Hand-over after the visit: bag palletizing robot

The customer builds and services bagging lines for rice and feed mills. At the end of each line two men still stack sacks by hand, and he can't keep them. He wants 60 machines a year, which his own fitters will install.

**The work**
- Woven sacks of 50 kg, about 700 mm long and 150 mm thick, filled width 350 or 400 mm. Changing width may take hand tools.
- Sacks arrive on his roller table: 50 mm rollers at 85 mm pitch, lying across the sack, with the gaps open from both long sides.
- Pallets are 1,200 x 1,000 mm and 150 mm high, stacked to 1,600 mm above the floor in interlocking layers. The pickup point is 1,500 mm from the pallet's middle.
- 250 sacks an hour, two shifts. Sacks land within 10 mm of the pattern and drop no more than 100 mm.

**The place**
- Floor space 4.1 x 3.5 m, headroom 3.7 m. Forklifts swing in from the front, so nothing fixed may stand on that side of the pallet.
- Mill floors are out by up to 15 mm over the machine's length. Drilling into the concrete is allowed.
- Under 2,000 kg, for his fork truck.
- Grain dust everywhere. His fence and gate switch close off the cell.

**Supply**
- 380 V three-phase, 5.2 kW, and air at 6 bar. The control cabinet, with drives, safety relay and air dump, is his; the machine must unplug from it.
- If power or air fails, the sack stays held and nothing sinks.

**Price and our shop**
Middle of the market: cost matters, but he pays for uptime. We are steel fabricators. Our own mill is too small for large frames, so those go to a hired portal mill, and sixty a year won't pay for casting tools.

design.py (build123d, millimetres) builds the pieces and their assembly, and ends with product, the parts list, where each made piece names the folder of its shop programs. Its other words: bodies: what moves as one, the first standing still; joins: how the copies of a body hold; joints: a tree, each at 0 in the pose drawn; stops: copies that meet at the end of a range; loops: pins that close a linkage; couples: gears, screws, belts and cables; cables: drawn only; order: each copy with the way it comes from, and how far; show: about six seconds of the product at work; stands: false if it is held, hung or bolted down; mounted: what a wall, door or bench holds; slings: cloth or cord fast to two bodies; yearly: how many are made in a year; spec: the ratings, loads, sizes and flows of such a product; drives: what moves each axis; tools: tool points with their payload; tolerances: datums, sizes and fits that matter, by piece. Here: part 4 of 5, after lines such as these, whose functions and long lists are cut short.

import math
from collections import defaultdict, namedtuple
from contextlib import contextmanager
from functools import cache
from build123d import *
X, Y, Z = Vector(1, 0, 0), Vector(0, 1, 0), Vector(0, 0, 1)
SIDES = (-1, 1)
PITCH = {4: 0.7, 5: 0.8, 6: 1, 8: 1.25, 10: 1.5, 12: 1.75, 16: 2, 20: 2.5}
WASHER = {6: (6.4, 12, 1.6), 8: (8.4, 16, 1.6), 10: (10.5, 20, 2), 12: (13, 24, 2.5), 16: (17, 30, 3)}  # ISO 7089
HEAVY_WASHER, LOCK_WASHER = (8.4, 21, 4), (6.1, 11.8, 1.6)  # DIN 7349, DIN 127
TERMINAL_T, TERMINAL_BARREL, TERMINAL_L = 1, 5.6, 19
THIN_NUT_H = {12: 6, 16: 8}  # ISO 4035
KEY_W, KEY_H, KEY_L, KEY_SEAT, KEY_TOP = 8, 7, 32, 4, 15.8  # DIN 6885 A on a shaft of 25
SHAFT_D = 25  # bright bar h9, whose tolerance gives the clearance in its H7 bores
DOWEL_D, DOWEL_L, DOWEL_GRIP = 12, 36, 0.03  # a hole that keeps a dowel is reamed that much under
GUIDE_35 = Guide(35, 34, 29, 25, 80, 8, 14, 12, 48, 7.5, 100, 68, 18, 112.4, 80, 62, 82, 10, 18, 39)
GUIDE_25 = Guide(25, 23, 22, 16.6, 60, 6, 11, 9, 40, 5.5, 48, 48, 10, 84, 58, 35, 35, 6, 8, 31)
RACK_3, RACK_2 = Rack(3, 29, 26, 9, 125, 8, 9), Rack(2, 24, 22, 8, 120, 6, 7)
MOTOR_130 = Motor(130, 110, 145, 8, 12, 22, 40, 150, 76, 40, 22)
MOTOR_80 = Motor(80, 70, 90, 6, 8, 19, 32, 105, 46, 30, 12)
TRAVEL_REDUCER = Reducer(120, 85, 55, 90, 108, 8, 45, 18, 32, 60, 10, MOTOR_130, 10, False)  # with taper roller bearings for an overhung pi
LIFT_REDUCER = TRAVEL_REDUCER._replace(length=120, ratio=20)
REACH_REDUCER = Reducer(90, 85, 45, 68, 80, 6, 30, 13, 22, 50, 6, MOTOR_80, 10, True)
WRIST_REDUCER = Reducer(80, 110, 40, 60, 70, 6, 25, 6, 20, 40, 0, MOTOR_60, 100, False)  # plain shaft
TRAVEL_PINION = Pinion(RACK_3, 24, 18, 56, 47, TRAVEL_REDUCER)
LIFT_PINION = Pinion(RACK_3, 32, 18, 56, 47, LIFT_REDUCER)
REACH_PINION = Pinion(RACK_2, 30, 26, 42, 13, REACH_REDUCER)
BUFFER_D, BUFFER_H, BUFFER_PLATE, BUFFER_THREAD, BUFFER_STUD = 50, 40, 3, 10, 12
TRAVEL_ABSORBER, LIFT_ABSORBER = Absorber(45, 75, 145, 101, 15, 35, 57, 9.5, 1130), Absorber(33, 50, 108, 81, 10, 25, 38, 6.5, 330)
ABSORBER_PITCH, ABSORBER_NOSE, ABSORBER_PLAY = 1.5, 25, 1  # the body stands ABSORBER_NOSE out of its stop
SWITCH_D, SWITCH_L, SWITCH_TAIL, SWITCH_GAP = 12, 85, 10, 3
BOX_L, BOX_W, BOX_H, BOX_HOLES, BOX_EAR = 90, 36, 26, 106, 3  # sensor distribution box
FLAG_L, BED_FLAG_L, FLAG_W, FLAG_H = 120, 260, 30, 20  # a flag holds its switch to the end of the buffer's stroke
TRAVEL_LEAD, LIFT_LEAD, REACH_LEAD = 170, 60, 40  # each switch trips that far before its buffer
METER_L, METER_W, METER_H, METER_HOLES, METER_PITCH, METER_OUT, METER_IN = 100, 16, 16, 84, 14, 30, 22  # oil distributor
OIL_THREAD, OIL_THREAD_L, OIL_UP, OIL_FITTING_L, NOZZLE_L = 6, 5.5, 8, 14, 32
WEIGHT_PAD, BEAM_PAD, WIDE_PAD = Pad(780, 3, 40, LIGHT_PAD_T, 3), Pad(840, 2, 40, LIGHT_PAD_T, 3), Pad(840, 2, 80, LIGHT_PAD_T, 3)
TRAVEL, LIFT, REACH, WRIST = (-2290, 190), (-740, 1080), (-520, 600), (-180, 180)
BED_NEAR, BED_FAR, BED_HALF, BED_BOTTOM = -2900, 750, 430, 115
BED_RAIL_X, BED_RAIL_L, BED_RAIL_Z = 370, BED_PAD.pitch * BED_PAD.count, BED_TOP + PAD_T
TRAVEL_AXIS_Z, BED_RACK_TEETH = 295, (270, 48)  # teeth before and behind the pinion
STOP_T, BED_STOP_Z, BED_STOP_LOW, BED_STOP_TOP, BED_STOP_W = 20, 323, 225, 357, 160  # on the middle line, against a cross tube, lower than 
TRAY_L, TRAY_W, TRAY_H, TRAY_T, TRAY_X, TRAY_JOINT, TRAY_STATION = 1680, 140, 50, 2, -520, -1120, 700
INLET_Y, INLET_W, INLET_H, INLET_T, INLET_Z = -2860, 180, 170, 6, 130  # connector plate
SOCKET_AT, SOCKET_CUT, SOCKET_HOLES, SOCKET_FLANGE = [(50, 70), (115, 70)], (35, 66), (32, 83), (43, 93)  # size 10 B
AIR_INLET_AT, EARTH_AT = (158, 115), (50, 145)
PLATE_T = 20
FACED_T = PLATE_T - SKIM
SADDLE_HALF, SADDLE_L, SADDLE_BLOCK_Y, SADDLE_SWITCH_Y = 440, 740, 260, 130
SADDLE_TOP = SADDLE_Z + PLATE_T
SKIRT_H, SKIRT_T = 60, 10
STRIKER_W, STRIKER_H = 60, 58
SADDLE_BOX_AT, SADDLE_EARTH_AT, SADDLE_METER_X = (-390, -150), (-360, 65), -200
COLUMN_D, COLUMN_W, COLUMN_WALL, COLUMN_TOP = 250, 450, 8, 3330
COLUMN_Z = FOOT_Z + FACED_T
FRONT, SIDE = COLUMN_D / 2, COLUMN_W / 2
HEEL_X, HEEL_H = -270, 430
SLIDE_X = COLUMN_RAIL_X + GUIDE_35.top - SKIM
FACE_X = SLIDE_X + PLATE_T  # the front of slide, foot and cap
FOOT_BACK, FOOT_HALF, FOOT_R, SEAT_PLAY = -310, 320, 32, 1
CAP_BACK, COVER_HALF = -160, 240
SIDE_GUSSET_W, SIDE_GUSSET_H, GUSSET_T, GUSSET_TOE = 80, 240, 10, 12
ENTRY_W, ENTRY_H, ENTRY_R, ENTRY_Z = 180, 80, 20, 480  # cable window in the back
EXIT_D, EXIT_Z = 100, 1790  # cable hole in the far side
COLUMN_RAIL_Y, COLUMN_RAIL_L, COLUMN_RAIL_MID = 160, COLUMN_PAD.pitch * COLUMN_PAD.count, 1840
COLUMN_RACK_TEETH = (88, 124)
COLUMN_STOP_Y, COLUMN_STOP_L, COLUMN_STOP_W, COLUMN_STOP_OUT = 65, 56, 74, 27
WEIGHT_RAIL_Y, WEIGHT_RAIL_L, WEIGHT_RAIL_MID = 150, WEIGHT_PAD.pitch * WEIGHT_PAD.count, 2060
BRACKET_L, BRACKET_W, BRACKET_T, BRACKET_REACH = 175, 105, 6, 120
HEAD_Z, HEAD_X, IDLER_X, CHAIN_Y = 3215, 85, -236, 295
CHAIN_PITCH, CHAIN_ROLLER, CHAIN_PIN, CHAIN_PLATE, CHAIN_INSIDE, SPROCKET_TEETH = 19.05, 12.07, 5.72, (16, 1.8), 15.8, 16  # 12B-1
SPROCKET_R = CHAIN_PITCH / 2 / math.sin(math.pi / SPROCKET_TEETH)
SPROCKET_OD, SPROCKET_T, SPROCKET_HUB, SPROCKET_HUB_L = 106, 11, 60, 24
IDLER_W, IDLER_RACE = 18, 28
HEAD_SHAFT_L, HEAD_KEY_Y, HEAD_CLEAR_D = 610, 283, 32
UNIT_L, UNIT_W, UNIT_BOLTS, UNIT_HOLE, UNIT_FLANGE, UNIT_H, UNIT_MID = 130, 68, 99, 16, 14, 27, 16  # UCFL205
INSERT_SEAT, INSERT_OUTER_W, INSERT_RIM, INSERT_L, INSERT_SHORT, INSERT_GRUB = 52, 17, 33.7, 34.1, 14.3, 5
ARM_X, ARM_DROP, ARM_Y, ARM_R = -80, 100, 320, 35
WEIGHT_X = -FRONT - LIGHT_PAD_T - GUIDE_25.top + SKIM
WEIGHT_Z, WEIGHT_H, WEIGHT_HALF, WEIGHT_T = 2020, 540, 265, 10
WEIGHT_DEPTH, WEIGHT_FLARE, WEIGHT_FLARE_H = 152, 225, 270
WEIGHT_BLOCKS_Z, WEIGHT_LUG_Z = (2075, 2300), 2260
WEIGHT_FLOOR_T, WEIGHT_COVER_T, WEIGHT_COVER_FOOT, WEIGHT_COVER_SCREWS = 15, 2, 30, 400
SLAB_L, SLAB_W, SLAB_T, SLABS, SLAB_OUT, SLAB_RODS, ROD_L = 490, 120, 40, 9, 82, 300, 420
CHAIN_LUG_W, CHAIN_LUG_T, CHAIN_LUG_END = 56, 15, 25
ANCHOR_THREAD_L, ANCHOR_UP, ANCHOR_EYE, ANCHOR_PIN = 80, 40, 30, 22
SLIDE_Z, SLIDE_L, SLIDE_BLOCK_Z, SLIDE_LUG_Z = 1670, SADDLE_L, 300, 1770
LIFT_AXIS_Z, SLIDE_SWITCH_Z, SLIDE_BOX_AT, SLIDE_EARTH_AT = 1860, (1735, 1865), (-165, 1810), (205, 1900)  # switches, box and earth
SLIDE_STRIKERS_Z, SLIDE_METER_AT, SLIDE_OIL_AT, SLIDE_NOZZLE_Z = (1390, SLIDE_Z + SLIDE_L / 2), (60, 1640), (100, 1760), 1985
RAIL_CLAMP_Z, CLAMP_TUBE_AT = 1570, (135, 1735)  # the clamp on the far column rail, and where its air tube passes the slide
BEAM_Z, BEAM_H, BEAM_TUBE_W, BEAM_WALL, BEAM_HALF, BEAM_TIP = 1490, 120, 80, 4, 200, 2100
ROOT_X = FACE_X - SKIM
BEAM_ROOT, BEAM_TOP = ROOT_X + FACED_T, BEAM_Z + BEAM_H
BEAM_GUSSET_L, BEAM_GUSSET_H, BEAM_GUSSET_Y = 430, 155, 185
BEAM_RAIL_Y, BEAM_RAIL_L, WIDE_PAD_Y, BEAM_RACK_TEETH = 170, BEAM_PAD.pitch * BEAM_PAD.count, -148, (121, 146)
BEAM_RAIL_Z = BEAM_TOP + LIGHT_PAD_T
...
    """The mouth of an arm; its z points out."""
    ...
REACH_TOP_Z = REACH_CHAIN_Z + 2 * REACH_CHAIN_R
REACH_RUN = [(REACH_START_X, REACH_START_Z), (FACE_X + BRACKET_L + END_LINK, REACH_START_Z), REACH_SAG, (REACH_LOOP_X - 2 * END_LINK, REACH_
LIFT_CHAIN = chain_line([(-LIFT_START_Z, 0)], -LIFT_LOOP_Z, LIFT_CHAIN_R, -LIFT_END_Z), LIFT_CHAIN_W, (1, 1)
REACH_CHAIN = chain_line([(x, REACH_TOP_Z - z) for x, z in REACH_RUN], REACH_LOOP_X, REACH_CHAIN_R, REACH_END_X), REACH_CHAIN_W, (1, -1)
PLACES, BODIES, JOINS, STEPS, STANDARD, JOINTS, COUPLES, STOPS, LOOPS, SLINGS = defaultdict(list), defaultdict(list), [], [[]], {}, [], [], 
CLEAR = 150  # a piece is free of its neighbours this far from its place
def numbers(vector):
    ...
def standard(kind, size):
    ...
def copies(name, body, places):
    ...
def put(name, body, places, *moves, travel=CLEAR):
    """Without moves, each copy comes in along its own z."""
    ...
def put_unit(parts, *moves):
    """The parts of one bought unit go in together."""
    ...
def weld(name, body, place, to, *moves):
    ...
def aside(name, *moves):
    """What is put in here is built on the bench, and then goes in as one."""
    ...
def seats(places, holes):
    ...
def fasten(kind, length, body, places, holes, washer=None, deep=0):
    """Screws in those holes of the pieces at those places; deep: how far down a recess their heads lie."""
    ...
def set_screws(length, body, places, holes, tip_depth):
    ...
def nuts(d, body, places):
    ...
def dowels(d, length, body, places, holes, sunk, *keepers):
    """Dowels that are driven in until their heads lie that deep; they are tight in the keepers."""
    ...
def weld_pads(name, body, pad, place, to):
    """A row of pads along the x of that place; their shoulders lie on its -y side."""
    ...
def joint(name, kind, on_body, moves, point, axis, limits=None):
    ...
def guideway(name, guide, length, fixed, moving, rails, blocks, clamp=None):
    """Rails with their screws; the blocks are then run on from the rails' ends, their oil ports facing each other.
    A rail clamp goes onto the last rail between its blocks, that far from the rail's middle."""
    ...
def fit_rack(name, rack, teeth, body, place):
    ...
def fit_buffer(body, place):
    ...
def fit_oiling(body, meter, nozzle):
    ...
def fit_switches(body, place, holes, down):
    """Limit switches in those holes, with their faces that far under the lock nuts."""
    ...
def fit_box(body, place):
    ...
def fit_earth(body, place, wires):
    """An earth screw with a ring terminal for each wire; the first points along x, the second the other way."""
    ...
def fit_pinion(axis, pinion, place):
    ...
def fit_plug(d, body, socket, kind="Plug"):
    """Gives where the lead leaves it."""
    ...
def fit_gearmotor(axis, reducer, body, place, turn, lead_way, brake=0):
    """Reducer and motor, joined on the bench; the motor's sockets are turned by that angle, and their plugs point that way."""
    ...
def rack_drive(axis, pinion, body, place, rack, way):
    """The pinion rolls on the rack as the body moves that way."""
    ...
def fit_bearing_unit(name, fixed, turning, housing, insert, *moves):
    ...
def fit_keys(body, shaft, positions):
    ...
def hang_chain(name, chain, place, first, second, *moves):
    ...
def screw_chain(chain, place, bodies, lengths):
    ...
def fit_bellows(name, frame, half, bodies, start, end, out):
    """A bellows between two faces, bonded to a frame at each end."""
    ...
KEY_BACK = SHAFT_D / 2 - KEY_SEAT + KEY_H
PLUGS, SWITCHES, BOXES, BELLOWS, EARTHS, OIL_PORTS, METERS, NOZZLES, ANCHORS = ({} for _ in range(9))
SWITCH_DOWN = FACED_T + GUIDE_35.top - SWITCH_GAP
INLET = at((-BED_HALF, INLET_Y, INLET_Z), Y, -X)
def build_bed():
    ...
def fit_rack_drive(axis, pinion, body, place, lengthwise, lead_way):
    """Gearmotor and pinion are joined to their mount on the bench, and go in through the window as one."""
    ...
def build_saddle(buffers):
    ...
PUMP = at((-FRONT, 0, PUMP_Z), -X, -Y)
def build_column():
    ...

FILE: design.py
def build_head():
    shaft = at((HEAD_X, 0, HEAD_Z), Z, Y)
    joint("head shaft", "hinge", "saddle", "head shaft", shaft.position, Y)
    housings = [at((HEAD_X, s * SIDE, HEAD_Z), s * Y, Z) for s in SIDES]
    inserts = [at((HEAD_X, s * (SIDE + UNIT_MID), HEAD_Z), s * Y, X) for s in SIDES]
    for s, housing, insert in zip(SIDES, housings, inserts):
        fit_bearing_unit("Flange bearing", "saddle", "head shaft", housing, insert, s * Y * CLEAR)
    fasten("Hex bolt", 40, "saddle", housings, clear(12, [(s * UNIT_BOLTS / 2, 0, UNIT_FLANGE) for s in SIDES], UNIT_FLANGE), WASHER[12])
    put("Head shaft", "head shaft", [shaft], Y * HEAD_SHAFT_L)
    set_screws(6, "head shaft", inserts, INSERT_THREAD, (INSERT_RIM - SHAFT_D) / 2)
    fit_keys("head shaft", shaft, HEAD_KEYS)
    for s, side in zip(SIDES, ("near", "far")):
        sprocket, idler, arm = at((HEAD_X, s * CHAIN_Y, HEAD_Z), -s * Y, Z), at((IDLER_X, s * CHAIN_Y, HEAD_Z), -s * Y, Z), at((ARM_X, s * ARM_Y + (s + 1) * PLATE_T / 2, HEAD_Z), -Y, X)
        put("Head sprocket", "head shaft", [sprocket], s * Y * CLEAR)
        set_screws(12, "head shaft", [sprocket], SPROCKET_THREAD, SPROCKET_HUB / 2 - KEY_BACK)
        spacers = [at((x, s * SIDE, z), s * Y) for x, z in ARM_SCREWS]
        put("Arm spacer", "saddle", spacers)
        with aside(f"{side} idler arm", s * Y * CLEAR):
            put("Idler arm", "saddle", [arm])
            put("Idler spacer", "saddle", [idler * Pos(0, 0, CHAIN_Y - ARM_Y)])
            put_unit([("Idler race", "saddle", idler), ("Idler wheel", f"{side} idler", idler)], -s * Y * CLEAR)
            fasten("Hex bolt", 55, "saddle", [idler], clear(16, [(0, 0, IDLER_W / 2)], IDLER_W))
        fasten("Cap screw", 140, "saddle", spacers, clear(16, [(0, 0, ARM_SPACER_L + PLATE_T)], PLATE_T))
        joint(f"{side} idler", "hinge", "saddle", f"{side} idler", idler.position, Y)
    COUPLES.extend({"follows": wheel, "drive": "lift", "ratio": -360 / (SPROCKET_TEETH * CHAIN_PITCH), "cable": True} for wheel in ("head shaft", "near idler", "far idler"))


def fit_anchors(body, x, z):
    """A chain anchor in each lug, set between two nuts."""
    lugs = [Pos(x, s * CHAIN_Y, z) for s in SIDES]
    nuts(12, body, [lug * Pos(0, 0, CHAIN_LUG_T) for lug in lugs])
    ANCHORS[body] = dict(zip(SIDES, put("Chain anchor", body, [lug * Pos(0, 0, ANCHOR_UP) for lug in lugs])))
    nuts(12, body, [lug * Rot(180, 0, 0) for lug in lugs])


CHAIN_ENDS = {"slide": (HEAD_X + SPROCKET_R, SLIDE_LUG_Z + ANCHOR_UP + ANCHOR_PIN), "counterweight": (IDLER_X - SPROCKET_R, WEIGHT_LUG_Z + ANCHOR_UP + ANCHOR_PIN)}
CHAIN_LINKS = math.ceil((sum(HEAD_Z - z for _, z in CHAIN_ENDS.values()) + HEAD_X - IDLER_X) / CHAIN_PITCH + SPROCKET_TEETH / 2)


def hang_roller_chains():
    """Each chain is laid over its sprockets, and pinned to an anchor on the slide and to one on the counterweight."""
    for s in SIDES:
        ends = [copies(f"Roller chain {body} end", body, [Pos(x, s * CHAIN_Y, z)])[0] for body, (x, z) in CHAIN_ENDS.items()]
        STEPS[-1].append({"put": ends, "in_place": "threaded"})
        JOINS.extend([end, ANCHORS[body][s], "linked"] for end, body in zip(ends, CHAIN_ENDS))


def build_counterweight():
    body, place, floor_top = "counterweight", at((WEIGHT_X, 0, WEIGHT_Z), -X, -Y), WEIGHT_Z + WEIGHT_FLOOR_T
    joint("counterweight", "slide", "saddle", body, place.position, Z, (-LIFT[1], -LIFT[0]))
    COUPLES.append({"follows": "counterweight", "drive": "lift", "ratio": -1, "cable": True})
    with aside("weight box", -X * CLEAR):
        front, = put("Weight front", body, [place])
        floor = weld("Weight floor", body, Pos(WEIGHT_X, 0, WEIGHT_Z), [front], -X * CLEAR)
        for s in SIDES:
            side = weld("Weight side", body, at((WEIGHT_X, s * WEIGHT_INSIDE + (s + 1) * WEIGHT_T / 2, WEIGHT_Z), -Y, X), [front, floor], s * Y * CLEAR)
            weld("Weight lug", body, at((IDLER_X - SPROCKET_R, s * WEIGHT_HALF, WEIGHT_LUG_Z), Z, s * Y), [side], s * Y * CLEAR)
    fasten("Cap screw", 16, body, [place], WEIGHT_FRONT_HOLES["blocks"])
    fit_anchors(body, IDLER_X - SPROCKET_R, WEIGHT_LUG_Z)
    for k in range(SLABS):
        put("Weight slab", body, [at((WEIGHT_X - SLAB_OUT, 0, floor_top + k * SLAB_T), Z, Y)], -X * 2 * CLEAR)
    rods, top = [(WEIGHT_X - SLAB_OUT, s * SLAB_RODS / 2) for s in SIDES], floor_top + SLABS * SLAB_T
    with aside("slab rods", Z * (ROD_L + CLEAR)):
        put(standard("Rod", f"M16x{ROD_L}"), body, [Pos(point) for point in on((WEIGHT_Z + top + ROD_L) / 2, rods)])
        nuts(16, body, [Pos(point) for point in on(top, rods)])
    nuts(16, body, [at(point, -Z) for point in on(WEIGHT_Z, rods)])
    cover = at((WEIGHT_X - WEIGHT_DEPTH, 0, floor_top), X, Z)
    put("Weight cover", body, [cover], -X * 2 * CLEAR)
    fasten("Button screw", 10, body, [cover], WEIGHT_COVER_HOLES["flanges"])

def build_slide(buffers):
    place, drive = at((SLIDE_X, 0, SLIDE_Z), X, Y), at((SLIDE_X, 0, LIFT_AXIS_Z), -X, -Y)
    joint("lift", "slide", "saddle", "slide", place.position, Z, LIFT)
    rack_drive("lift", LIFT_PINION, "slide", drive, "Column rack", Z)
    with aside("slide", X * CLEAR):
        plate, = put("Slide plate", "slide", [place])
        for s, end, buffer, z in zip(SIDES, LIFT, buffers, SLIDE_STRIKERS_Z):
            striker = weld("Striker", "slide", at((SLIDE_X - STRIKER_H / 2, COLUMN_STOP_Y, z - s * STOP_T), s * Z, X), [plate], -X * CLEAR)
            STOPS.append({"joint": "lift", "at": end, "between": [striker, buffer]})
            skirt = weld("Skirt", "slide", at((SLIDE_X, s * (COVER_HALF - SKIRT_T / 2), SLIDE_Z), -X, Z), [plate])
            weld("Slide lug", "slide", at((HEAD_X + SPROCKET_R, s * COVER_HALF, SLIDE_LUG_Z + (s + 1) * CHAIN_LUG_T / 2), -s * Z, s * Y), [plate, skirt], s * Y * CLEAR)
        weld("Chain bracket", "slide", at((FACE_X, SIDE, LIFT_END_Z - END_LINK / 2), X, Y), [plate])
        weld("Chain bracket", "slide", Pos(FACE_X, REACH_CHAIN_Y, REACH_START_Z - LINK_H / 2 - BRACKET_T), [plate], X * CLEAR)
        fit_oiling("slide", at((SLIDE_X, *SLIDE_METER_AT), -X, -Z), at((SLIDE_X, 0, SLIDE_NOZZLE_Z), -X, -Y))
    fasten("Cap screw", 25, "slide", [place], SLIDE_HOLES["blocks"])
    fit_rack_drive("lift", LIFT_PINION, "slide", drive, Z, Y)
    fit_earth("slide", at((FACE_X, *SLIDE_EARTH_AT), X, Z), 2)
    fit_anchors("slide", HEAD_X + SPROCKET_R, SLIDE_LUG_Z)
    SWITCHES["slide"] = fit_switches("slide", place, SLIDE_HOLES["switches"], SWITCH_DOWN)
    BOXES["slide"] = fit_box("slide", at((FACE_X, *SLIDE_BOX_AT), X, Z))
    chain = at((LIFT_CHAIN_X - 2 * LIFT_CHAIN_R, LIFT_CHAIN_Y, 0), -Y, -Z)
    hang_chain("Lift cable chain", LIFT_CHAIN, chain, "saddle", "slide", Y * CLEAR)
    screw_chain(LIFT_CHAIN, chain, ("saddle", "slide"), (8, 8))


TIE_X = WRIST_X + TONGUE_X + REACH[0] - BUFFER_H


def build_beam():
    root, rack = at((ROOT_X, 0, BEAM_Z), X, Y), Pos(BEAM_RAIL_MID, BEAM_RACK_Y, BEAM_RAIL_Z)
    with aside("beam", X * CLEAR):
        plate, = put("Root plate", "slide", [root])
        tubes = [weld("Beam tube", "slide", Pos(BEAM_ROOT + BEAM_L / 2, s * BEAM_TUBE_Y, BEAM_Z), [plate], X * CLEAR) for s in SIDES]
        for s, tube, end, switch in zip(SIDES, tubes, REACH, CARRIAGE_SWITCHES):
            weld("Beam gusset", "slide", at((BEAM_ROOT, s * BEAM_GUSSET_Y - GUSSET_T / 2, BEAM_Z), Y, X), [plate, tube], -Z * CLEAR)
            weld("Switch flag", "slide", Pos(WRIST_X + switch + end + s * (FLAG_L / 2 - REACH_LEAD), CARRIAGE_SWITCH_Y, BEAM_TOP), tubes[1:])
        weld("Beam tie", "slide", at((TIE_X - STOP_T, 0, BEAM_Z), X, Y), tubes, Z * CLEAR)
        weld("Tip plate", "slide", at((BEAM_TIP, 0, BEAM_Z), X, Y), tubes)
        weld_pads("Beam rack pad", "slide", WIDE_PAD, Pos(BEAM_RAIL_MID, WIDE_PAD_Y, BEAM_TOP), tubes[0])
        weld_pads("Beam rail pad", "slide", BEAM_PAD, Pos(BEAM_RAIL_MID, BEAM_RAIL_Y, BEAM_TOP), tubes[1])
    dowels(DOWEL_D, DOWEL_L, "slide", [root], ROOT_HOLES["dowels"], 1, "Slide plate-1", plate)
    fasten("Hex bolt", 40, "slide", [root], ROOT_HOLES["bolts"], WASHER[16])
    guideway("Beam rail", GUIDE_25, BEAM_RAIL_L, "slide", "carriage", [at((BEAM_RAIL_MID, s * BEAM_RAIL_Y, BEAM_RAIL_Z), Z, -X) for s in SIDES],
             [BEAM_RAIL_MID - WRIST_X - x for x in CARRIAGE_BLOCKS])
    fit_rack("Beam rack", RACK_2, BEAM_RACK_TEETH, "slide", rack)
    return [fit_buffer("slide", at((x, 0, BEAM_Z + REACH_BUFFER_UP), -s * X)) for s, x in zip(SIDES, (TIE_X, BEAM_TIP))]


WRIST_AXIS = Pos(WRIST_X, 0, 0)
VALVE = WRIST_AXIS * Pos(*VALVE_AT, CARRIAGE_TOP)
HOUSING_CLAMP = WRIST_AXIS * at((-HOUSING_FLAT, 0, HOUSING_CLAMP_Z), -X, Y)


def build_carriage(buffers):
    place, housing, flange, ring = (WRIST_AXIS * Pos(0, 0, z) for z in (CARRIAGE_Z, HOUSING_Z, TOOL_Z, RING_Z))
    cradle = WRIST_AXIS * Pos(*REACH_AT, CARRIAGE_Z - CRADLE_H)
    drive, wrist = at(cradle.position, Z, -Y), at((WRIST_X, 0, WRIST_FACE_Z), -Z, -X)
    joint("reach", "slide", "slide", "carriage", place.position, X, REACH)
    joint("wrist", "hinge", "carriage", "gripper", ring.position, -Z, WRIST)
    rack_drive("reach", REACH_PINION, "carriage", drive, "Beam rack", X)
    STOPS.extend({"joint": "reach", "at": end, "between": ["Carriage plate-1", buffer]} for end, buffer in zip(REACH, buffers))
    with aside("carriage", Y * 20, Z * 2 * CLEAR):
        put("Wrist housing", "carriage", [housing])
        fit_gearmotor("wrist", WRIST_REDUCER, "carriage", wrist, 0, Y)
        fasten("Cap screw", 20, "carriage", [housing], HOUSING_HOLES["reducer"])
        with aside("wrist spindle", -Z * CLEAR):
            put("Wrist flange", "gripper", [flange])
            put_unit([("Wrist outer ring", "carriage", ring), ("Wrist inner ring", "gripper", ring)], Z * CLEAR)
            fasten("Cap screw", 25, "gripper", [ring], RING_INNER_SCREWS)
        fasten("Cap screw", 25, "carriage", [ring], RING_OUTER_SCREWS, deep=SKIRT_DEPTH)
        lock, = put("Locking assembly", "gripper", [flange * Pos(0, 0, TOOL_L - TOOL_WEB)], -Z * CLEAR)
        JOINS.extend([lock, other, "clamp"] for other in ("Wrist flange-1", "Wrist reducer output-1"))
        put("Hose clamp", "carriage", [HOUSING_CLAMP])
        fasten("Button screw", 12, "carriage", [HOUSING_CLAMP], CLAMP_SCREWS)
        put("Carriage plate", "carriage", [place], travel=2 * CLEAR)
        fasten("Cap screw", 35, "carriage", [place], CARRIAGE_HOLES["housing"])
        with aside("reach drive", -Z * CLEAR):
            put("Reach cradle", "carriage", [cradle])
            fit_gearmotor("reach", REACH_REDUCER, "carriage", drive, 0, Z)
            fasten("Cap screw", 20, "carriage", [cradle], CRADLE_HOLES["reducer"])
            fit_pinion("reach", REACH_PINION, drive)
        fasten("Cap screw", 35, "carriage", [place], clear(8, on(FACED_T, CARRIAGE_SLOTS), FACED_T), WASHER[8])
    fasten("Cap screw", 20, "carriage", [place], CARRIAGE_HOLES["blocks"])
    SWITCHES["carriage"] = fit_switches("carriage", place, CARRIAGE_HOLES["switches"], CARRIAGE_TOP - BEAM_TOP - FLAG_H - SWITCH_GAP)
    BOXES["carriage"] = fit_box("carriage", WRIST_AXIS * at((*CARRIAGE_BOX_AT, CARRIAGE_TOP), Z, Y))
    fit_earth("carriage", WRIST_AXIS * Pos(*CARRIAGE_EARTH_AT, CARRIAGE_TOP), 1)
    put("Carriage grommet", "carriage", [WRIST_AXIS * Pos(*CARRIAGE_WAY_AT, CARRIAGE_TOP)], travel=30)
    put("Valve", "carriage", [VALVE])
    fasten("Cap screw", 30, "carriage", [VALVE], VALVE_SCREWS)
    PLUGS["valve"] = [fit_plug(SWITCH_D, "carriage", VALVE * socket) for socket in VALVE_SOCKETS]
    chain = at((0, REACH_CHAIN_Y, REACH_TOP_Z), Y, X)
    hang_chain("Reach cable chain", REACH_CHAIN, chain, "slide", "carriage", Z * 5, Y * CLEAR)
    screw_chain(REACH_CHAIN, chain, ("slide", "carriage"), (8, 10))


JAWS = {"right": WRIST_AXIS, "left": WRIST_AXIS * Rot(0, 0, 180)}
JAW = Pos(JAW_X, 0, JAW_Z) * Rot(0, -JAW_OPEN, 0)
TAIL_PIN, ROD_PIN = Vector(TAIL_X, CYLINDER_Y, TAIL_Z), (JAW * Pos(LEVER_PIN[0], CYLINDER_Y, LEVER_PIN[1])).position
CYLINDER = at(TAIL_PIN, ROD_PIN - TAIL_PIN, -Y) * Pos(0, 0, EYE_OUT + CYLINDER_L)
ROD_EXTENDED = (ROD_PIN - TAIL_PIN).length - CYLINDER_SHUT
PORTS = [CYLINDER * at((CYLINDER_E / 2, 0, z), X, Z) for z in PORTS_Z[::-1]]  # the rear one shuts the jaw
BANJO_AT = dict(zip(BANJOS, [(side, frame * port) for side, frame in JAWS.items() for port in PORTS]))
REEDS = [CYLINDER * Rot(0, 0, -90) * Pos(CYLINDER_E / 2 - 4.5, 0, s * STROKE / 2 - CYLINDER_L / 2) for s in SIDES]  # on each cylinder one tells open, the other shut
PAN_CLAMP = WRIST_AXIS * Rot(0, 0, CLAMP_TURN) * Pos(CLAMP_R, 0, TOOL_Z + PAN_T)


def build_jaw(side, frame):
    body, jaw = f"{side} jaw", frame * JAW
    shaft, along = jaw * at((0, 0, 0), Z, Y), Plane(frame).y_dir
    housings = [frame * at((JAW_X, s * PROFILE_Y, PROFILE_Z), -Z, X) for s in SIDES]
    inserts = [frame * at((JAW_X, s * PROFILE_Y, JAW_Z), s * Y, -Z) for s in SIDES]
    lever, arms = jaw * at((0, LEVER_KEY_Y + LEVER_T / 2, 0), -Y, X), [jaw * at((0, s * JAW_ARM_Y + JAW_ARM_T / 2, 0), -Y, X) for s in SIDES]
    bars, holders = [jaw * at((JAW_ARM_IN, 0, -drop), -X, Y) for drop in BAR_DROPS], [jaw * at((JAW_ARM_IN, y, -HOLDER_TOP), X, Y) for y in FINGERS_Y]
    joint(body, "hinge", "gripper", body, jaw.position, -along, (-JAW_OPEN, 2 * LEVER_SHUT - JAW_OPEN))
    with aside(body, -Z * CLEAR):
        put("Jaw shaft", body, [shaft])
        fit_keys(body, shaft, [LEVER_KEY_Y])
        put("Jaw lever", body, [lever], along * JAW_SHAFT_L / 2)
        set_screws(16, body, [lever], LEVER_HOLES["set screw"], JAW_HUB_R - SHAFT_D / 2)
        for s, housing, insert in zip(SIDES, housings, inserts):
            fit_bearing_unit("Pillow block", "gripper", body, housing, insert, s * along * CLEAR)
        set_screws(6, body, inserts, INSERT_THREAD, (INSERT_RIM - SHAFT_D) / 2)
        fit_keys(body, shaft, [s * JAW_ARM_Y for s in SIDES])
        for s, arm in zip(SIDES, arms):
            put("Jaw arm", body, [arm], s * along * CLEAR)
        set_screws(12, body, arms, JAW_ARM_HOLES["set screw"], JAW_HUB_R - KEY_BACK)
        put("Finger bar", body, bars)
        fasten("Button screw", 20, body, bars, BAR_HOLES["arms"])
        with aside(f"{side} fingers", Plane(jaw).x_dir * 2 * CLEAR):
            plates = put("Finger holder", body, holders)
            fingers = put("Finger", body, [jaw * Pos(FINGER_OUT, y, -FINGER_TOP) for y in FINGERS_Y], Plane(jaw).z_dir * -CLEAR)
        JOINS.extend([finger, plate, "weld"] for finger, plate in zip(fingers, plates))
        fasten("Button screw", 16, body, holders, HOLDER_HOLES["bars"])
    fasten("Cap screw", 30, "gripper", housings, clear(8, [(s * BLOCK_BOLTS / 2, 0, BLOCK_FOOT) for s in SIDES], BLOCK_FOOT), HEAVY_WASHER)


def build_cylinder(side, frame):
    barrel, rod, along = f"{side} cylinder", f"{side} rod", Plane(frame).y_dir
    place = frame * CYLINDER
    piston, eye, way = place * Pos(0, 0, ROD_EXTENDED), place * Pos(0, 0, -CYLINDER_L), Plane(place).z_dir
    tail_pin, rod_pin = (frame * Pos(TAIL_PIN)).position, (frame * Pos(ROD_PIN)).position
    joint(barrel, "hinge", "gripper", barrel, tail_pin, along, (-2, 2))
    joint(rod, "slide", barrel, rod, place.position, way, (-ROD_EXTENDED, STROKE - ROD_EXTENDED))
    LOOPS.append({"between": [rod, f"{side} jaw"], "at": numbers(rod_pin), "axis": numbers(along)})
    with aside(barrel, -Z * CLEAR):
        put_unit([("Cylinder body", barrel, place), ("Cylinder rod", rod, piston), *[("Reed switch", barrel, frame * reed) for reed in REEDS]], Z * CLEAR)
        put("Cylinder eye", barrel, [eye], way * -CLEAR)
        fasten("Cap screw", 20, barrel, [eye], EYE_SCREWS)
        put(standard("Thin nut", f"M{ROD_THREAD}x{ROD_PITCH}"), rod, [piston * Pos(0, 0, ROD_OUT)])
        put("Rod clevis", rod, [piston * Pos(0, 0, ROD_OUT + THIN_NUT_H[ROD_THREAD])])
        put(next(name for name, (owner, _) in BANJO_AT.items() if owner == side), barrel, [frame * PORTS[0]])
    return [("Tail pin", "gripper", tail_pin, FORK_W), ("Rod pin", rod, rod_pin, CLEVIS_W)]


def build_gripper():
    plate = WRIST_AXIS * Pos(0, 0, PALM_Z)
    with aside("gripper", -Z * CLEAR):
        put("Gripper plate", "gripper", [plate])
        pan = plate * Pos(0, 0, PALM_T)
        put("Hose pan", "gripper", [pan])
        fasten("Button screw", 12, "gripper", [pan], PAN_HOLES["plate"])
        put("Hose grommet", "gripper", [pan * Pos(*HOSE_HOLE_AT, PAN_T)], travel=30)
        put("Hose clamp", "gripper", [PAN_CLAMP])
        fasten("Button screw", 12, "gripper", [PAN_CLAMP], CLAMP_SCREWS)
        BOXES["gripper"] = fit_box("gripper", plate * at((GRIPPER_BOX_X, 0, 0), -Z, X))
        for s in SIDES:
            with aside(f"profile {s + 2}", -Z * CLEAR):
                put("Gripper profile", "gripper", [WRIST_AXIS * Pos(0, s * PROFILE_Y, PALM_Z - PROFILE_H / 2)])
                put("Slot nut", "gripper", [WRIST_AXIS * Pos(x, s * PROFILE_Y, PALM_Z) for x in PROFILE_SCREWS]
                    + [WRIST_AXIS * at((a * JAW_X + b * BLOCK_BOLTS / 2, s * PROFILE_Y, PROFILE_Z), -Z, X) for a in SIDES for b in SIDES], X * PROFILE_L)
        fasten("Cap screw", 25, "gripper", [plate], PALM_HOLES["profiles"])
        put("Cylinder fork", "gripper", [frame * Pos(TAIL_X, CYLINDER_Y, TAIL_Z - FORK_NOSE) for frame in JAWS.values()], -Z * CLEAR)
        fasten("Cap screw", 30, "gripper", [plate], PALM_HOLES["forks"])
        pins = {side: build_cylinder(side, frame) for side, frame in JAWS.items()}
        for side, frame in JAWS.items():
            build_jaw(side, frame)
        for side, frame in JAWS.items():
            for name, body, middle, grip in pins[side]:
                head = at(middle - Plane(frame).y_dir * grip / 2, -Plane(frame).y_dir, Z)
                put(name, body, [head], travel=grip + 10)
                put(standard("Clip", CLIP_GROOVE), body, [head * Pos(0, 0, -grip - PIN_PLAY - CLIP_T)], -Z * 30)
        put("Centring disc", "gripper", [WRIST_AXIS * Pos(0, 0, TOOL_Z - DISC_SEAT)])
        dowels(TOOL_PIN, 20, "gripper", [plate], PALM_HOLES["dowel"], -8, "Gripper plate-1")
    fasten("Cap screw", 25, "gripper", [plate], PALM_HOLES["flange"])
    for name in list(BANJOS)[1::2]:  # the throttles would be in the way of those screws
        side, port = BANJO_AT[name]
        put(name, f"{side} cylinder", [port], Plane(port).z_dir * 10, -Z * 60)


def build_covers():
    bed = lambda y: Vector(0, y, SADDLE_TOP)
    column = lambda z: Vector(FACE_X, 0, z)
    for name, end, edge in (("Near bed bellows", BED_NEAR, -SADDLE_L / 2), ("Far bed bellows", BED_FAR, SADDLE_L / 2)):
        BELLOWS[name] = *fit_bellows(name, "Bed bellows frame", SADDLE_HALF, ("bed", "saddle"), bed(end), bed(edge), Z), BED_FOLDS
    for name, bodies, low, high in (("Lower column bellows", ("saddle", "slide"), COLUMN_Z, SLIDE_Z - SLIDE_L / 2), ("Upper column bellows", ("slide", "saddle"), SLIDE_Z + SLIDE_L / 2, COLUMN_TOP)):
        BELLOWS[name] = *fit_bellows(name, "Column bellows frame", COVER_HALF, bodies, column(low), column(high), X), COLUMN_FOLDS


build_saddle(build_bed())
LIFT_BUFFERS = build_column()
build_head()
build_counterweight()
build_slide(LIFT_BUFFERS)
hang_roller_chains()
build_carriage(build_beam())
build_gripper()
build_covers()


# ================================================================ cables, hoses and lift chains

CABLES = []
POWER_D, SMALL_POWER_D, ENCODER_D, TRUNK_D, HOSE_D, LEAD_D, REED_LEAD_D, EARTH_D, OIL_D = 9.5, 8, 7, 8, 8, 4, 3, 4, 4
SHEATH, HOSE = "black rubber", "#d9dde0 plastic"
# The lanes of the cable chains, from the inside of each turn to its outside.
LANES = [("travel", 0, POWER_D), ("travel", 1, ENCODER_D), ("wrist", 0, SMALL_POWER_D), ("wrist", 1, ENCODER_D), ("reach", 0, SMALL_POWER_D), ("reach", 1, ENCODER_D),
         ("air", 0, HOSE_D), ("lift", 0, POWER_D), ("lift", 1, ENCODER_D), ("trunk", 1, TRUNK_D)]
EDGE_LANE = -0.7  # the earth wire runs beside the first lane of each chain
RISER_X, ARCH_Z = 15, LIFT_END_Z + 40


def via(body, *points, radius=None):
    return [(body, Vector(point), radius) for point in points]


def cable(d, finish, corners):
    """It runs straight from corner to corner, and is rounded at each to that corner's radius or to three diameters."""
    points = [point for _, point, _ in corners]
    ways = [(b - a).normalized() for a, b in zip(points, points[1:])]
    through = [(corners[0][0], points[0], ways[0])]
    for (body, point, radius), before, after in zip(corners[1:], ways, ways[1:]):
        setback = (radius or 3.1 * d) * math.tan(math.radians(before.get_angle(after)) / 2)
        for spot, way in ((point - before * setback, before), (point + after * setback, after)):
            if (spot - through[-1][1]).length > 1:
                through.append((body, spot, way))
    through.append((corners[-1][0], points[-1], ways[-1]))
    CABLES.append({"d": d, "finish": finish, "through": [[body, numbers(point), numbers(way)] for body, point, way in through]})


def lane_y(lane):
    return (4.5 - lane) * LANE


def through_tray(lane):
    """Along the tray and through the travel chain to the saddle."""
    x, low, turn = TRAY_X + lane_y(lane), TRAVEL_CHAIN_Z - 2 * TRAVEL_CHAIN_R, TRAVEL_LOOP_Y + TRAVEL_CHAIN_R
    return (via("bed", (x, INLET_Y + 340, low), (x, TRAVEL_START_Y, low), radius=100) + via("bed", (x, turn, low), (x, turn, TRAVEL_CHAIN_Z), radius=TRAVEL_CHAIN_R)
            + via("saddle", (x, TRAVEL_END_Y, TRAVEL_CHAIN_Z)))


def along_bed(lane):
    name, socket, _ = LANES[lane]
    inlet = (*AIR_INLET_AT, AIR_INLET_BEHIND) if name == "air" else (SOCKET_AT[socket][0], SOCKET_AT[socket][1] + (lane // 2 - 2) * LANE * 1.1, SOCKET_BEHIND)
    start = (INLET * Pos(inlet)).position
    return via("bed", start, start + Y * 40, radius=100) + through_tray(lane)


def onto_saddle(lane):
    return along_bed(lane) + via("saddle", (TRAY_X + lane_y(lane), lane_y(lane), TRAVEL_CHAIN_Z), (-SADDLE_HALF + 50, lane_y(lane), TRAVEL_CHAIN_Z), radius=40)


def up_column(lane):
    """In at the column's window, out of its far side and through the lift chain."""
    k, y = lane - 2, lane_y(lane)
    z, chain_y, x, turn = EXIT_Z + (k - 3.5) * LANE, LIFT_CHAIN_Y + (k - 3.5) * LANE, LIFT_CHAIN_X - 2 * LIFT_CHAIN_R, LIFT_LOOP_Z - LIFT_CHAIN_R
    return (via("saddle", (HEEL_X, y, ENTRY_Z), (RISER_X, y, ENTRY_Z), radius=60) + via("saddle", (RISER_X, y, z), (RISER_X, SIDE, z), (x, chain_y, z), radius=35 + k * LANE)
            + via("saddle", (x, chain_y, LIFT_START_Z)) + via("saddle", (x, chain_y, turn), (LIFT_CHAIN_X, chain_y, turn), radius=LIFT_CHAIN_R)
            + via("slide", (LIFT_CHAIN_X, chain_y, LIFT_END_Z - END_LINK)) + via("slide", (LIFT_CHAIN_X, chain_y, ARCH_Z + k * LANE), radius=35 + k * LANE))


def along_beam(y):
    """Down the slide's face and through the reach chain to the carriage."""
    turn = REACH_LOOP_X + REACH_CHAIN_R
    return (via("slide", (LIFT_CHAIN_X, y, REACH_START_Z), *[(x, y, z) for x, z in REACH_RUN[1:]], radius=35) + via("slide", (turn, y, REACH_TOP_Z), (turn, y, REACH_CHAIN_Z), radius=REACH_CHAIN_R)
            + via("carriage", (REACH_END_X, y, REACH_CHAIN_Z)))


def reach_lane_y(lane):
    return REACH_CHAIN_Y + lane_y(lane)


def to_carriage(lane):
    y = reach_lane_y(lane)
    return onto_saddle(lane) + up_column(lane) + via("slide", (LIFT_CHAIN_X, y, ARCH_Z + (lane - 2) * LANE), radius=15 + lane * LANE) + along_beam(y)


def box_end(body, side, out=0):
    return (BOXES[body] * Pos(side * (BOX_L / 2 + out), 0, 12)).position


def box_port(body, port, up=0):
    return (BOXES[body] * Pos(BOX_PORTS[port], 0, BOX_H + up)).position


WAY = Vector(WRIST_X + CARRIAGE_WAY_AT[0], CARRIAGE_WAY_AT[1], CARRIAGE_TOP)


def lay_motor_cables():
    for lane, (axis, socket, d) in enumerate(LANES):
        if axis in ("air", "trunk"):
            continue
        plug, y = PLUGS[axis][socket], reach_lane_y(lane)
        if axis == "travel":
            rise = plug + X * 3.2 * d
            route = onto_saddle(lane) + via("saddle", (HEEL_X, lane_y(lane) + 20, ENTRY_Z), (-FRONT, lane_y(lane) + 32, ENTRY_Z), (rise.X, rise.Y, ENTRY_Z), rise, plug)
        elif axis == "lift":
            top, beside = ARCH_Z + (lane - 2) * LANE, plug.Y + 35 + socket * 1.5 * LANE
            route = onto_saddle(lane) + up_column(lane) + via("slide", (LIFT_CHAIN_X, beside, top), (plug.X - 90, beside, top), (plug.X, beside + 40, plug.Z), plug)
        elif axis == "wrist":
            x = REACH_END_X - (lane + 1) * LANE
            route = to_carriage(lane) + via("carriage", (x, y, REACH_CHAIN_Z), (x, y, plug.Z), (plug.X, y - 70, plug.Z), plug)
        else:
            x, down, over, under = WAY.X - socket * LANE, WAY.Y - 2 * socket * LANE, CARRIAGE_TOP + 70, CARRIAGE_Z - 50 + socket * LANE
            route = to_carriage(lane) + via("carriage", (x, y, REACH_CHAIN_Z), (x, y, over), (x, down, over), (x, down, under), (plug.X, plug.Y, under), plug)
        cable(d, SHEATH, route)


def lay_signal_cables():
    lane = len(LANES) - 1
    y, top, entry = reach_lane_y(lane - 2), ARCH_Z + (lane - 2) * LANE, box_end("saddle", -1, 65)
    cable(TRUNK_D, SHEATH, along_bed(lane) + via("saddle", (TRAY_X + lane_y(lane), entry.Y, TRAVEL_CHAIN_Z), entry, box_end("saddle", -1)))
    under, over = box_end("slide", -1, 40), box_end("slide", 1, 140)
    cable(TRUNK_D, SHEATH, via("saddle", box_end("saddle", 1), box_end("saddle", 1, 50)) + up_column(lane)
          + via("slide", (LIFT_CHAIN_X, under.Y - 55, top), under - Y * 55 + X * LANE, under, box_end("slide", -1)))
    entry = box_end("carriage", 1, 35)
    cable(TRUNK_D, SHEATH, via("slide", box_end("slide", 1), over, (over.X, y, over.Z)) + along_beam(y)
          + via("carriage", (WAY.X - 35, y, REACH_CHAIN_Z), (WAY.X - 35, entry.Y, entry.Z), entry, box_end("carriage", 1)))
    for body, switches in SWITCHES.items():
        for port, switch in enumerate(switches):
            tail, up = switch.position, Plane(switch).z_dir
            peak, foot = tail + up * (20 + port * LANE), box_port(body, port)
            cable(LEAD_D, SHEATH, via(body, tail, peak, foot + up * (peak - foot).dot(up), foot))
    cable(LEAD_D, SHEATH, via("saddle", box_port("saddle", 2), box_port("saddle", 2, 120), PLUGS["pump"] - X * 80, PLUGS["pump"]))
    for port, plug in zip((3, 2), PLUGS["valve"]):
        cable(LEAD_D, SHEATH, via("carriage", box_port("carriage", port), box_port("carriage", port, 26), plug - Y * 25, plug))
    out, entry, top = box_end("carriage", -1, 30), box_end("gripper", -1), CARRIAGE_TOP + 90
    down = PAN_HOLE + Vector(*PAN_WAYS[2])
    cable(TRUNK_D, SHEATH, via("carriage", box_end("carriage", -1), out, (out.X, out.Y, top)) + round_wrist(2, top)
          + via("gripper", (down.X, down.Y, PALM_Z - 30), (entry.X - 80, 0, PALM_Z - 30), entry - X * 25, entry))
    for k, (side, frame) in enumerate(JAWS.items()):
        for n, reed in enumerate(REEDS):
            start, port, z = (frame * reed * Pos(REED_H, 0, 0)).position, box_port("gripper", 2 * k + n), PALM_Z - 11
            y, low = (1 - 2 * k) * (45 - 6 * n), port.Z - 14
            along = [(start.X, y, z), (port.X - 30, y, z)] if side == "right" else [(start.X, y - LANE, z)]
            cable(REED_LEAD_D, SHEATH, via(f"{side} cylinder", start, (start.X, start.Y, z)) + via("gripper", *along, (port.X, y / 2, low), (port.X, port.Y, low), port))


def earth_end(body, terminal):
    """Into the barrel of that ring terminal."""
    return via(body, *[(EARTHS[body][terminal] * Pos(TERMINAL_L + out, 0, TERMINAL_BARREL / 2)).position for out in (15, 0)])

def lay_earth_wires():
    """4 mm2 from the power socket to the bed, and on to saddle, slide and carriage, so that no rail has to carry it."""
    socket, lane = (INLET * Pos(SOCKET_AT[0][0], SOCKET_AT[0][1] + 24, SOCKET_BEHIND)).position, EDGE_LANE + 2
    corner = lambda body, terminal: earth_end(body, terminal)[0][1]
    for route in (via("bed", socket, socket + Y * 30, corner("bed", 0) + Y * 65) + earth_end("bed", 0),
                  earth_end("bed", 1)[::-1] + via("bed", corner("bed", 1) + Y * 80) + through_tray(EDGE_LANE)
                  + via("saddle", (TRAY_X + lane_y(EDGE_LANE), SADDLE_EARTH_AT[1] - LANE, TRAVEL_CHAIN_Z)) + earth_end("saddle", 0),
                  earth_end("saddle", 1)[::-1] + via("saddle", (FOOT_BACK - LANE, SADDLE_EARTH_AT[1] - LANE, ENTRY_Z - 2 * LANE)) + up_column(lane)
                  + via("slide", (LIFT_CHAIN_X, SLIDE_EARTH_AT[0], ARCH_Z + EDGE_LANE * LANE)) + earth_end("slide", 0),
                  earth_end("slide", 1)[::-1] + via("slide", (LIFT_CHAIN_X + 2 * LANE, reach_lane_y(lane), REACH_START_Z)) + along_beam(reach_lane_y(lane))[1:] + earth_end("carriage", 0)):
        cable(EARTH_D, "green plastic", route)


PAN_HOLE, PAN_WAYS = Vector(WRIST_X + HOSE_HOLE_AT[0], HOSE_HOLE_AT[1]), [(-8, 9), (-3, -10), (10, 0)]
LOOP_IN, LOOP_OUT, LOOP_TURN = HOUSING_D / 2 + 5, PAN_R - PAN_T - 5, 312


def round_wrist(lane, top):
    """Down the housing and through its clamp, 132 degrees round it, back along the pan's rim to the second clamp, and down through the plate.
    Half a turn of the wrist rolls the loop 115 degrees along the housing and 65 along the rim."""
    drop, across, z, bend = WAY + Vector(12 - 12 * (lane % 2), 30 - 10 * lane), HOSE_D * (lane - 1), TOOL_Z + PAN_T + (2.7 - lane) * HOSE_D, (LOOP_OUT - LOOP_IN) / 2
    x, hole = WRIST_X - HOUSING_FLAT - HOSE_D / 2, PAN_HOLE + Vector(*PAN_WAYS[lane])
    arc = lambda r, *turns: [(WRIST_AXIS * Rot(0, 0, turn) * Pos(r / math.cos(math.radians(15)), 0, z)).position for turn in turns]
    loop = [(WRIST_AXIS * Rot(0, 0, LOOP_TURN) * Pos(r, bend, z)).position for r in (LOOP_IN, LOOP_OUT)]
    held = [(PAN_CLAMP * Pos(-across, along, HOSE_D / 2)).position for along in (22, -15)]
    return (via("carriage", (drop.X, drop.Y, top), (drop.X, drop.Y, CARRIAGE_Z - 25), (x, across, HOUSING_CLAMP_Z + 35), (x, across, z), (x, -48, z))
            + via("carriage", *arc(LOOP_IN, 237, 267, 297), radius=LOOP_IN) + via("carriage", loop[0], radius=bend) + via("gripper", loop[1], radius=bend)
            + via("gripper", *arc(LOOP_OUT, 297), radius=LOOP_OUT - HOSE_D) + via("gripper", *arc(LOOP_OUT - 2, 267), radius=LOOP_IN)
            + via("gripper", *arc(LOOP_OUT - 6, 246), *held, (hole.X, hole.Y, TOOL_Z + 22)))


def banjo_end(name, turn, out, pilot=False):
    """Into the arm of that fitting, from that far in front of it."""
    side, place = BANJO_AT[name]
    mouth = place * (banjo_arm(turn, PILOT_UP, PILOT_ARM) if pilot else banjo_arm(turn, BANJO_UP, BANJO_ARM))
    return via(f"{side} cylinder", *[(mouth * Pos(0, 0, z)).position for z in ((out, 0) if out else (0,))])


def lay_hoses():
    lane = [name for name, *_ in LANES].index("air")
    inlet, top = (VALVE * Pos(0, VALVE_PORT_H - 6, VALVE_H / 2)).position, CARRIAGE_TOP + 100
    cable(HOSE_D, HOSE, to_carriage(lane) + via("carriage", (inlet.X, reach_lane_y(lane), inlet.Z), inlet))
    shut, part = (PAN_HOLE + Vector(*way) for way in PAN_WAYS[:2])
    ends = [via("gripper", shut + Z * (PALM_Z - 3)) + banjo_end("Twin check valve", UP, 0), via("gripper", part + Z * TAIL_Z) + banjo_end("Twin speed controller", AHEAD, 50)]
    for k, (x, end) in enumerate(zip(VALVE_PORTS, ends)):
        port, over = (VALVE * Pos(x, 0, VALVE_PORT_H)).position, top + (1 - k) * LANE
        cable(HOSE_D, HOSE, via("carriage", port, (port.X, port.Y, over)) + round_wrist(k, over) + end)
    cable(HOSE_D, HOSE, banjo_end("Twin check valve", AHEAD, 15)[::-1] + via("gripper", *[(WRIST_X + s * 60, 0, TAIL_Z) for s in SIDES]) + banjo_end("Check valve", AHEAD, 15))
    cable(HOSE_D, HOSE, banjo_end("Twin speed controller", DOWN, 30)[::-1] + banjo_end("Speed controller", DOWN, 30))
    # The rail clamp's air comes back from the valve, in the free edge of the reach chain.
    clamp, branch = (seats(PLACES["Rail clamp"], RAIL_CLAMP_PORT)[0] * Pos(0, 0, OIL_FITTING_L)).position, (VALVE * Pos(*VALVE_BRANCH)).position
    x, y, beside, across, over = LIFT_CHAIN_X + 3 * LANE, reach_lane_y(len(LANES) - 3 - EDGE_LANE), SLIDE_OIL_AT[0] + 5, branch.Y + 32, REACH_CHAIN_Z + 24
    cable(OIL_D, HOSE, via("slide", clamp, (clamp.X, *CLAMP_TUBE_AT), (x, *CLAMP_TUBE_AT), (x, beside, CLAMP_TUBE_AT[1]), (x, beside, REACH_START_Z), (x + 30, y, REACH_START_Z)) + along_beam(y)[1:]
          + via("carriage", (REACH_END_X - 15, y, REACH_CHAIN_Z), (REACH_END_X - 45, across, over), (branch.X, across, over), (branch.X, across, branch.Z), branch))
    for front, rear in (("Speed controller", "Twin check valve"), ("Twin speed controller", "Check valve")):  # the pilot air that lets a jaw open
        cable(OIL_D, HOSE, banjo_end(front, BACK, 0, True) + banjo_end(rear, AHEAD, 0, True))


def lay_lift_chains():
    """Roller chain 12B-1 (29 kN, for 1.1 kN), from the slide over head sprocket and idler to the counterweight."""
    (front, low), (back, high) = CHAIN_ENDS.values()
    for y in (s * CHAIN_Y for s in SIDES):  # between its connecting links each is a round strand on the pitch line
        cable(CHAIN_ROLLER, "blackened steel", via("slide", (front, y, low + CHAIN_PITCH)) + via("saddle", (front, y, HEAD_Z + SPROCKET_R), (back, y, HEAD_Z + SPROCKET_R), radius=SPROCKET_R)
              + via("counterweight", (back, y, high + CHAIN_PITCH)))


# For each outlet: the block (0 to 3) or nozzle (4) that it feeds, how far its line runs straight out, and where it turns, along and across the distributor by turns.
OIL_LINES = {"saddle": [(4, 15, -135), (3, 25, -150), (2, 35, -160), (0, 25, 160), (1, 15, 150)],
             "slide": [(3, 15, -135), (4, 25, -135, 150), (2, 35, -60), (0, 25, 150), (1, 15, 150)]}


def lay_oil_lines():
    """The pump feeds a distributor under the saddle and one behind the slide; each meters oil to four blocks and a pinion.
    The blocks of counterweight and carriage have grease nipples, and the open reach rack is brushed."""
    saddle, slide = ((PUMP * Pos(outlet)).position for outlet in PUMP_OUTLETS)
    inlet = {body: (meter * Pos(0, -METER_IN, OIL_UP)).position for body, meter in METERS.items()}
    lane, over, z, x = len(LANES) - 1 - EDGE_LANE, ENTRY_Z + 25, inlet["saddle"].Z, LIFT_CHAIN_X + 1.5 * LANE
    cable(OIL_D, HOSE, via("saddle", saddle, (saddle.X, saddle.Y, over), (-70, -70, over), (-70, -70, z), inlet["saddle"] + X * 30, inlet["saddle"]))
    behind = inlet["slide"].X, SLIDE_OIL_AT[0]
    cable(OIL_D, HOSE, via("saddle", slide, (slide.X, lane_y(lane), ENTRY_Z)) + up_column(lane)[1:]
          + via("slide", (x, SLIDE_OIL_AT[0], ARCH_Z + (lane - 2) * LANE), (x, *SLIDE_OIL_AT), (*behind, SLIDE_OIL_AT[1]), (*behind, SLIDE_METER_AT[1]), inlet["slide"]))
    for body, lines in OIL_LINES.items():
        mouths = [(port * Pos(0, 0, OIL_FITTING_L)).position for port in OIL_PORTS[body]] + [(NOZZLES[body] * Pos(OIL_FITTING_L, 0, OIL_UP)).position]
        for (along, out, up), (mouth, clear_of, *turns) in zip(METER_OUTLETS, lines):
            end, corners = (METERS[body].inverse() * Pos(mouths[mouth])).position, [(along, out), (along, out + clear_of)]
            for k, turn in enumerate(turns):
                corners.append((corners[-1][0], turn) if k % 2 else (turn, corners[-1][1]))
            corners.append((corners[-1][0], end.Y) if len(turns) % 2 else (end.X, corners[-1][1]))
            cable(OIL_D, HOSE, via(body, *[(METERS[body] * Pos(*corner, up)).position for corner in corners], mouths[mouth]))


lay_motor_cables()
lay_signal_cables()
lay_earth_wires()
lay_hoses()
lay_lift_chains()
lay_oil_lines()


def threads(*patterns):
    return [{"male": False, "d": holes.d, "pitch": holes.pitch, "from": numbers(point), "to": numbers(Vector(point) + holes.along * holes.depth)} for holes in patterns for point in holes.points]


def stud(d, pitch, start, end):
    return [{"male": True, "d": d, "pitch": pitch, "from": numbers(start), "to": numbers(end)}]


def socket_stud(place):
    return stud(SWITCH_D, 1, place.position, (place * Pos(0, 0, 10)).position)


def bought(name, material, finish, grams=None, screwed=None):
    return {"bought": name, "material": material, "finish": finish, **({"grams": grams} if grams else {}), **({"threads": screwed} if screwed else {})}


STEEL, HARD, ALLOY, STAINLESS = "mild steel S235", "bearing steel 100Cr6", "aluminium 6061-T6", "stainless steel 304"
WHITE, BLACK, BRIGHT = "#dcdcd8 paint", "black paint", "steel"
MADE = [(STEEL, WHITE, ["Side tube", "Cross tube", "End plate", "Bed rail pad", "Bed rack pad", "Foot lug", "Floor plate", "Bed stop", "Bed flag", "Switch flag", "Tray arm", "Cable tray", "Connector plate",
                        "Saddle plate", "Skirt", "Striker", "Saddle striker", "Drive hanger", "Chain shelf", "Column foot", "Column cap", "Column near side", "Column far side", "Column front", "Column back",
                        "Column rib", "Hatch cover", "Column gusset", "Head doubler", "Column rail pad", "Column rack pad", "Weight rail pad", "Column stop", "Chain bracket", "Weight front", "Weight side",
                        "Weight floor", "Weight slab", "Weight cover", "Weight lug", "Slide lug", "Slide plate", "Root plate", "Beam tube", "Beam gusset", "Tip plate", "Beam tie",
                        "Beam rail pad", "Beam rack pad"]),
        (STEEL, BLACK, ["Bed bellows frame", "Column bellows frame", "Idler arm", "Jaw arm", "Jaw lever"]),
        (STEEL, "blackened steel", ["Arm spacer", "Idler spacer", "Centring disc"]),
        ("steel C45", "blackened steel", ["Head shaft", "Jaw shaft", "Wrist flange"]),
        (ALLOY, "aluminium", ["Drive mount", "Carriage plate", "Reach cradle", "Wrist housing", "Gripper plate", "Cylinder fork"]),
        ("aluminium 5052-H32", "aluminium", ["Hose pan"]),
        ("aluminium 6063-T6", "aluminium", ["Gripper profile"]),
        (STAINLESS, "stainless steel", ["Finger bar", "Finger holder", "Finger"])]


TAPPED = {"Floor plate": FLOOR_PLATE_HOLES["anchor"], "Foot lug": FOOT_LUG_HOLES["jacks"], "Saddle plate": SADDLE_HOLES["switches"], "Slide plate": SLIDE_HOLES["switches"], "Carriage plate": CARRIAGE_HOLES["switches"]}


def made(name, material, finish):
    return {"folder": name.lower().replace(" ", "_"), "material": material, "finish": finish, **({"threads": threads(TAPPED[name])} if name in TAPPED else {})}


def drive_pieces(axis, reducer, motor_name, reducer_name, motor_grams, reducer_grams):
    motor = reducer.motor
    power, signal = (stud(motor.plug, 1, *socket_thread(motor, z)) for z in (power_socket_z(motor), -motor.encoder_l / 2))
    motor_parts = [("case", ALLOY, BLACK, power), ("stator", "electrical steel M400-50A", "copper", None), ("rotor", "steel C45", BRIGHT, None), ("encoder", ALLOY, BLACK, signal), ("brake", STEEL, BLACK, None)]
    reducer_parts = [("housing", ALLOY, "dark grey paint", threads(reducer_threads(reducer), adapter_threads(reducer))), ("output", "alloy steel 42CrMo4", BRIGHT, None), ("input", "alloy steel 42CrMo4", BRIGHT, None)]
    return {**{f"{axis} motor {part}": bought(motor_name, material, finish, grams, screwed) for (part, material, finish, screwed), grams in zip(motor_parts, motor_grams)},
            **{f"{axis} reducer {part}": bought(reducer_name, material, finish, grams, screwed) for (part, material, finish, screwed), grams in zip(reducer_parts, reducer_grams)}}


def bearing_pieces(name, sold_as, grams):
    return {f"{name} housing": bought(sold_as, "cast iron", "dark grey paint", grams), f"{name} outer ring": bought(sold_as, HARD, BRIGHT, 80),
            f"{name} inner ring": bought(sold_as, HARD, BRIGHT, 120, threads(INSERT_THREAD))}


def absorber_pieces(axis, absorber, grams):
    size = f"M{absorber.thread} x {ABSORBER_PITCH}"
    return {f"{axis} absorber": bought(f"hydraulic shock absorber {size}, stroke {absorber.stroke}, {absorber.joules} J", "steel C45", "blackened steel", grams, stud(absorber.thread, ABSORBER_PITCH, (0, 0, 0), (0, 0, -absorber.body))),
            f"{axis} absorber nut": bought(f"ring nut {size}", "steel C45", "blackened steel", None, threads(tapped(absorber.thread, [(0, 0, 0)], absorber.nut_h, Z, pitch=ABSORBER_PITCH)))}


def pinion_piece(pinion):
    return bought(f"hardened spur pinion module {pinion.rack.module}, {pinion.teeth} teeth, keyed bore {pinion.reducer.shaft} for a shrink fit", "steel C45", "blackened steel", None, threads(pinion_thread(pinion)))


CYLINDER_NAME = f"air cylinder ISO 15552, bore {BORE}, stroke {STROKE}, with two reed switches 24 V"
BRAKE_MOTOR = "AC servo motor 130, 380 V 2 kW, 6.4 N m, 3000 rpm, absolute encoder, thermal protector, 24 V brake 12 N m"
BUFFER_NAME = f"polyurethane buffer {BUFFER_D} x {BUFFER_H}, M{BUFFER_THREAD}, 150 J"
OIL_STUD = stud(OIL_THREAD, PITCH[OIL_THREAD], (0, 0, 0), (0, 0, -OIL_THREAD_L))
BOUGHT = {
    **drive_pieces("Travel", TRAVEL_REDUCER, BRAKE_MOTOR, "planetary reducer 120, 10:1, 230 N m, 8.5 kN radial", (2300, 3200, 2500, 600, 2000), (4400, 3000, 250)),
    **drive_pieces("Lift", LIFT_REDUCER, BRAKE_MOTOR, "planetary reducer 120, 20:1, 290 N m, peak 520, 8.5 kN radial", (2300, 3200, 2500, 600, 2000), (5200, 4200, 250)),
    **drive_pieces("Reach", REACH_REDUCER, "AC servo motor 80, 220 V 750 W, 2.4 N m, 3000 rpm, absolute encoder, thermal protector", "right-angle planetary reducer 90, 10:1, 100 N m, 3.2 kN radial", (650, 1100, 900, 200), (4000, 800, 250)),
    **drive_pieces("Wrist", WRIST_REDUCER, "AC servo motor 60, 220 V 400 W, 1.27 N m, 3000 rpm, absolute encoder, thermal protector", "planetary reducer 80, three stages, 100:1, 110 N m, plain shaft", (330, 500, 380, 150), (1650, 1350, 130)),
    "Locking assembly": bought(f"keyless locking assembly (cone clamp) {WRIST_REDUCER.shaft} x {LOCK_D}, 270 N m", "steel C45", BRIGHT, 240),
    **{f"Plug M{d}": bought(f"keyed angled plug M{d}", "PA6", "black plastic", grams, threads(tapped(d, [(0, 0, 0)], 10, Z, pitch=1))) for d, grams in ((MOTOR_130.plug, 80), (MOTOR_80.plug, 15))},
    **{f"Power plug M{d}": bought(f"keyed angled power plug M{d}, {contacts}", "PA6", "black plastic", grams, threads(tapped(d, [(0, 0, 0)], 10, Z, pitch=1)))  # their keys fit no signal socket
       for d, grams, contacts in ((MOTOR_130.plug, 80, "5 contacts and earth, 630 V 16 A"), (MOTOR_80.plug, 15, "S-coded, 3 contacts and earth, 630 V 12 A"))},
    **{f"{name} rail": bought(f"profile rail size {guide.size}, {length} long", HARD, BRIGHT)
       for name, guide, length in (("Bed", GUIDE_35, BED_RAIL_L), ("Column", GUIDE_35, COLUMN_RAIL_L), ("Weight", GUIDE_25, WEIGHT_RAIL_L), ("Beam", GUIDE_25, BEAM_RAIL_L))},
    **{f"Guide block {guide.size}": bought(f"profile rail block size {guide.size}, sealed", HARD, BRIGHT, grams, threads(block_threads(guide), block_port(guide))) for guide, grams in ((GUIDE_35, 1560), (GUIDE_25, 510))},
    **{f"{name} rack": bought(f"hardened spur rack module {rack.module}, {sum(teeth)} teeth, drilled", "steel C45", "blackened steel")
       for name, rack, teeth in (("Bed", RACK_3, BED_RACK_TEETH), ("Column", RACK_3, COLUMN_RACK_TEETH), ("Beam", RACK_2, BEAM_RACK_TEETH))},
    "Travel pinion": pinion_piece(TRAVEL_PINION), "Lift pinion": pinion_piece(LIFT_PINION), "Reach pinion": pinion_piece(REACH_PINION),
    **bearing_pieces("Flange bearing", "flange bearing unit UCFL205", 420),
    **bearing_pieces("Pillow block", "pillow block bearing UCP205", 600),
    "Wrist outer ring": bought("crossed roller bearing 80 x 165 x 22, bolted, sealed", HARD, BRIGHT, 1400),
    "Wrist inner ring": bought("crossed roller bearing 80 x 165 x 22, bolted, sealed", HARD, BRIGHT, 1200),
    "Head sprocket": bought("sprocket 12B-1, 16 teeth, keyed bore 25", "steel C45", "blackened steel", None, threads(SPROCKET_THREAD)),
    "Idler wheel": bought("idler sprocket 12B-1, 16 teeth, with ball bearing", "steel C45", "blackened steel"),
    "Idler race": bought("idler sprocket 12B-1, 16 teeth, with ball bearing", HARD, BRIGHT),
    "Chain anchor": bought("chain anchor bolt M12 for 12B-1", "steel C45", "zinc steel", None, stud(12, PITCH[12], (0, 0, 0), (0, 0, -ANCHOR_THREAD_L))),
    "Key": bought(f"parallel key DIN 6885 A {KEY_W} x {KEY_H} x {KEY_L}", "steel C45", BRIGHT),
    **{f"Roller chain {body} end": bought(f"roller chain 12B-1, {CHAIN_LINKS} links with two connecting links", "steel C45", "blackened steel") for body in CHAIN_ENDS},
    **absorber_pieces("Travel", TRAVEL_ABSORBER, 1600),
    **absorber_pieces("Lift", LIFT_ABSORBER, 540),
    "Buffer base": bought(BUFFER_NAME, STEEL, "zinc steel", None, stud(BUFFER_THREAD, PITCH[BUFFER_THREAD], (0, 0, 0), (0, 0, -BUFFER_STUD))),
    "Buffer pad": bought(BUFFER_NAME, "TPU", "#d8cfb4 plastic"),
    "Limit switch": bought("inductive switch M12, 24 V PNP normally closed, 4 mm", "brass C360", "chrome", 35, stud(SWITCH_D, 1, (0, 0, 0), (0, 0, SWITCH_L - SWITCH_TAIL))),
    "Sensor box": bought("sensor distribution box, 4 x M12, 24 V", "PA6", "black plastic", 110),
    **{f"{name} socket": bought(f"panel feed-through connector size 10 B, closed back with cable grip, {contacts}", "aluminium A380", "grey paint", 260)
       for name, contacts in (("Power", "18 contacts and earth, 500 V 16 A"), ("Signal", "42 contacts and earth, 250 V 10 A"))},
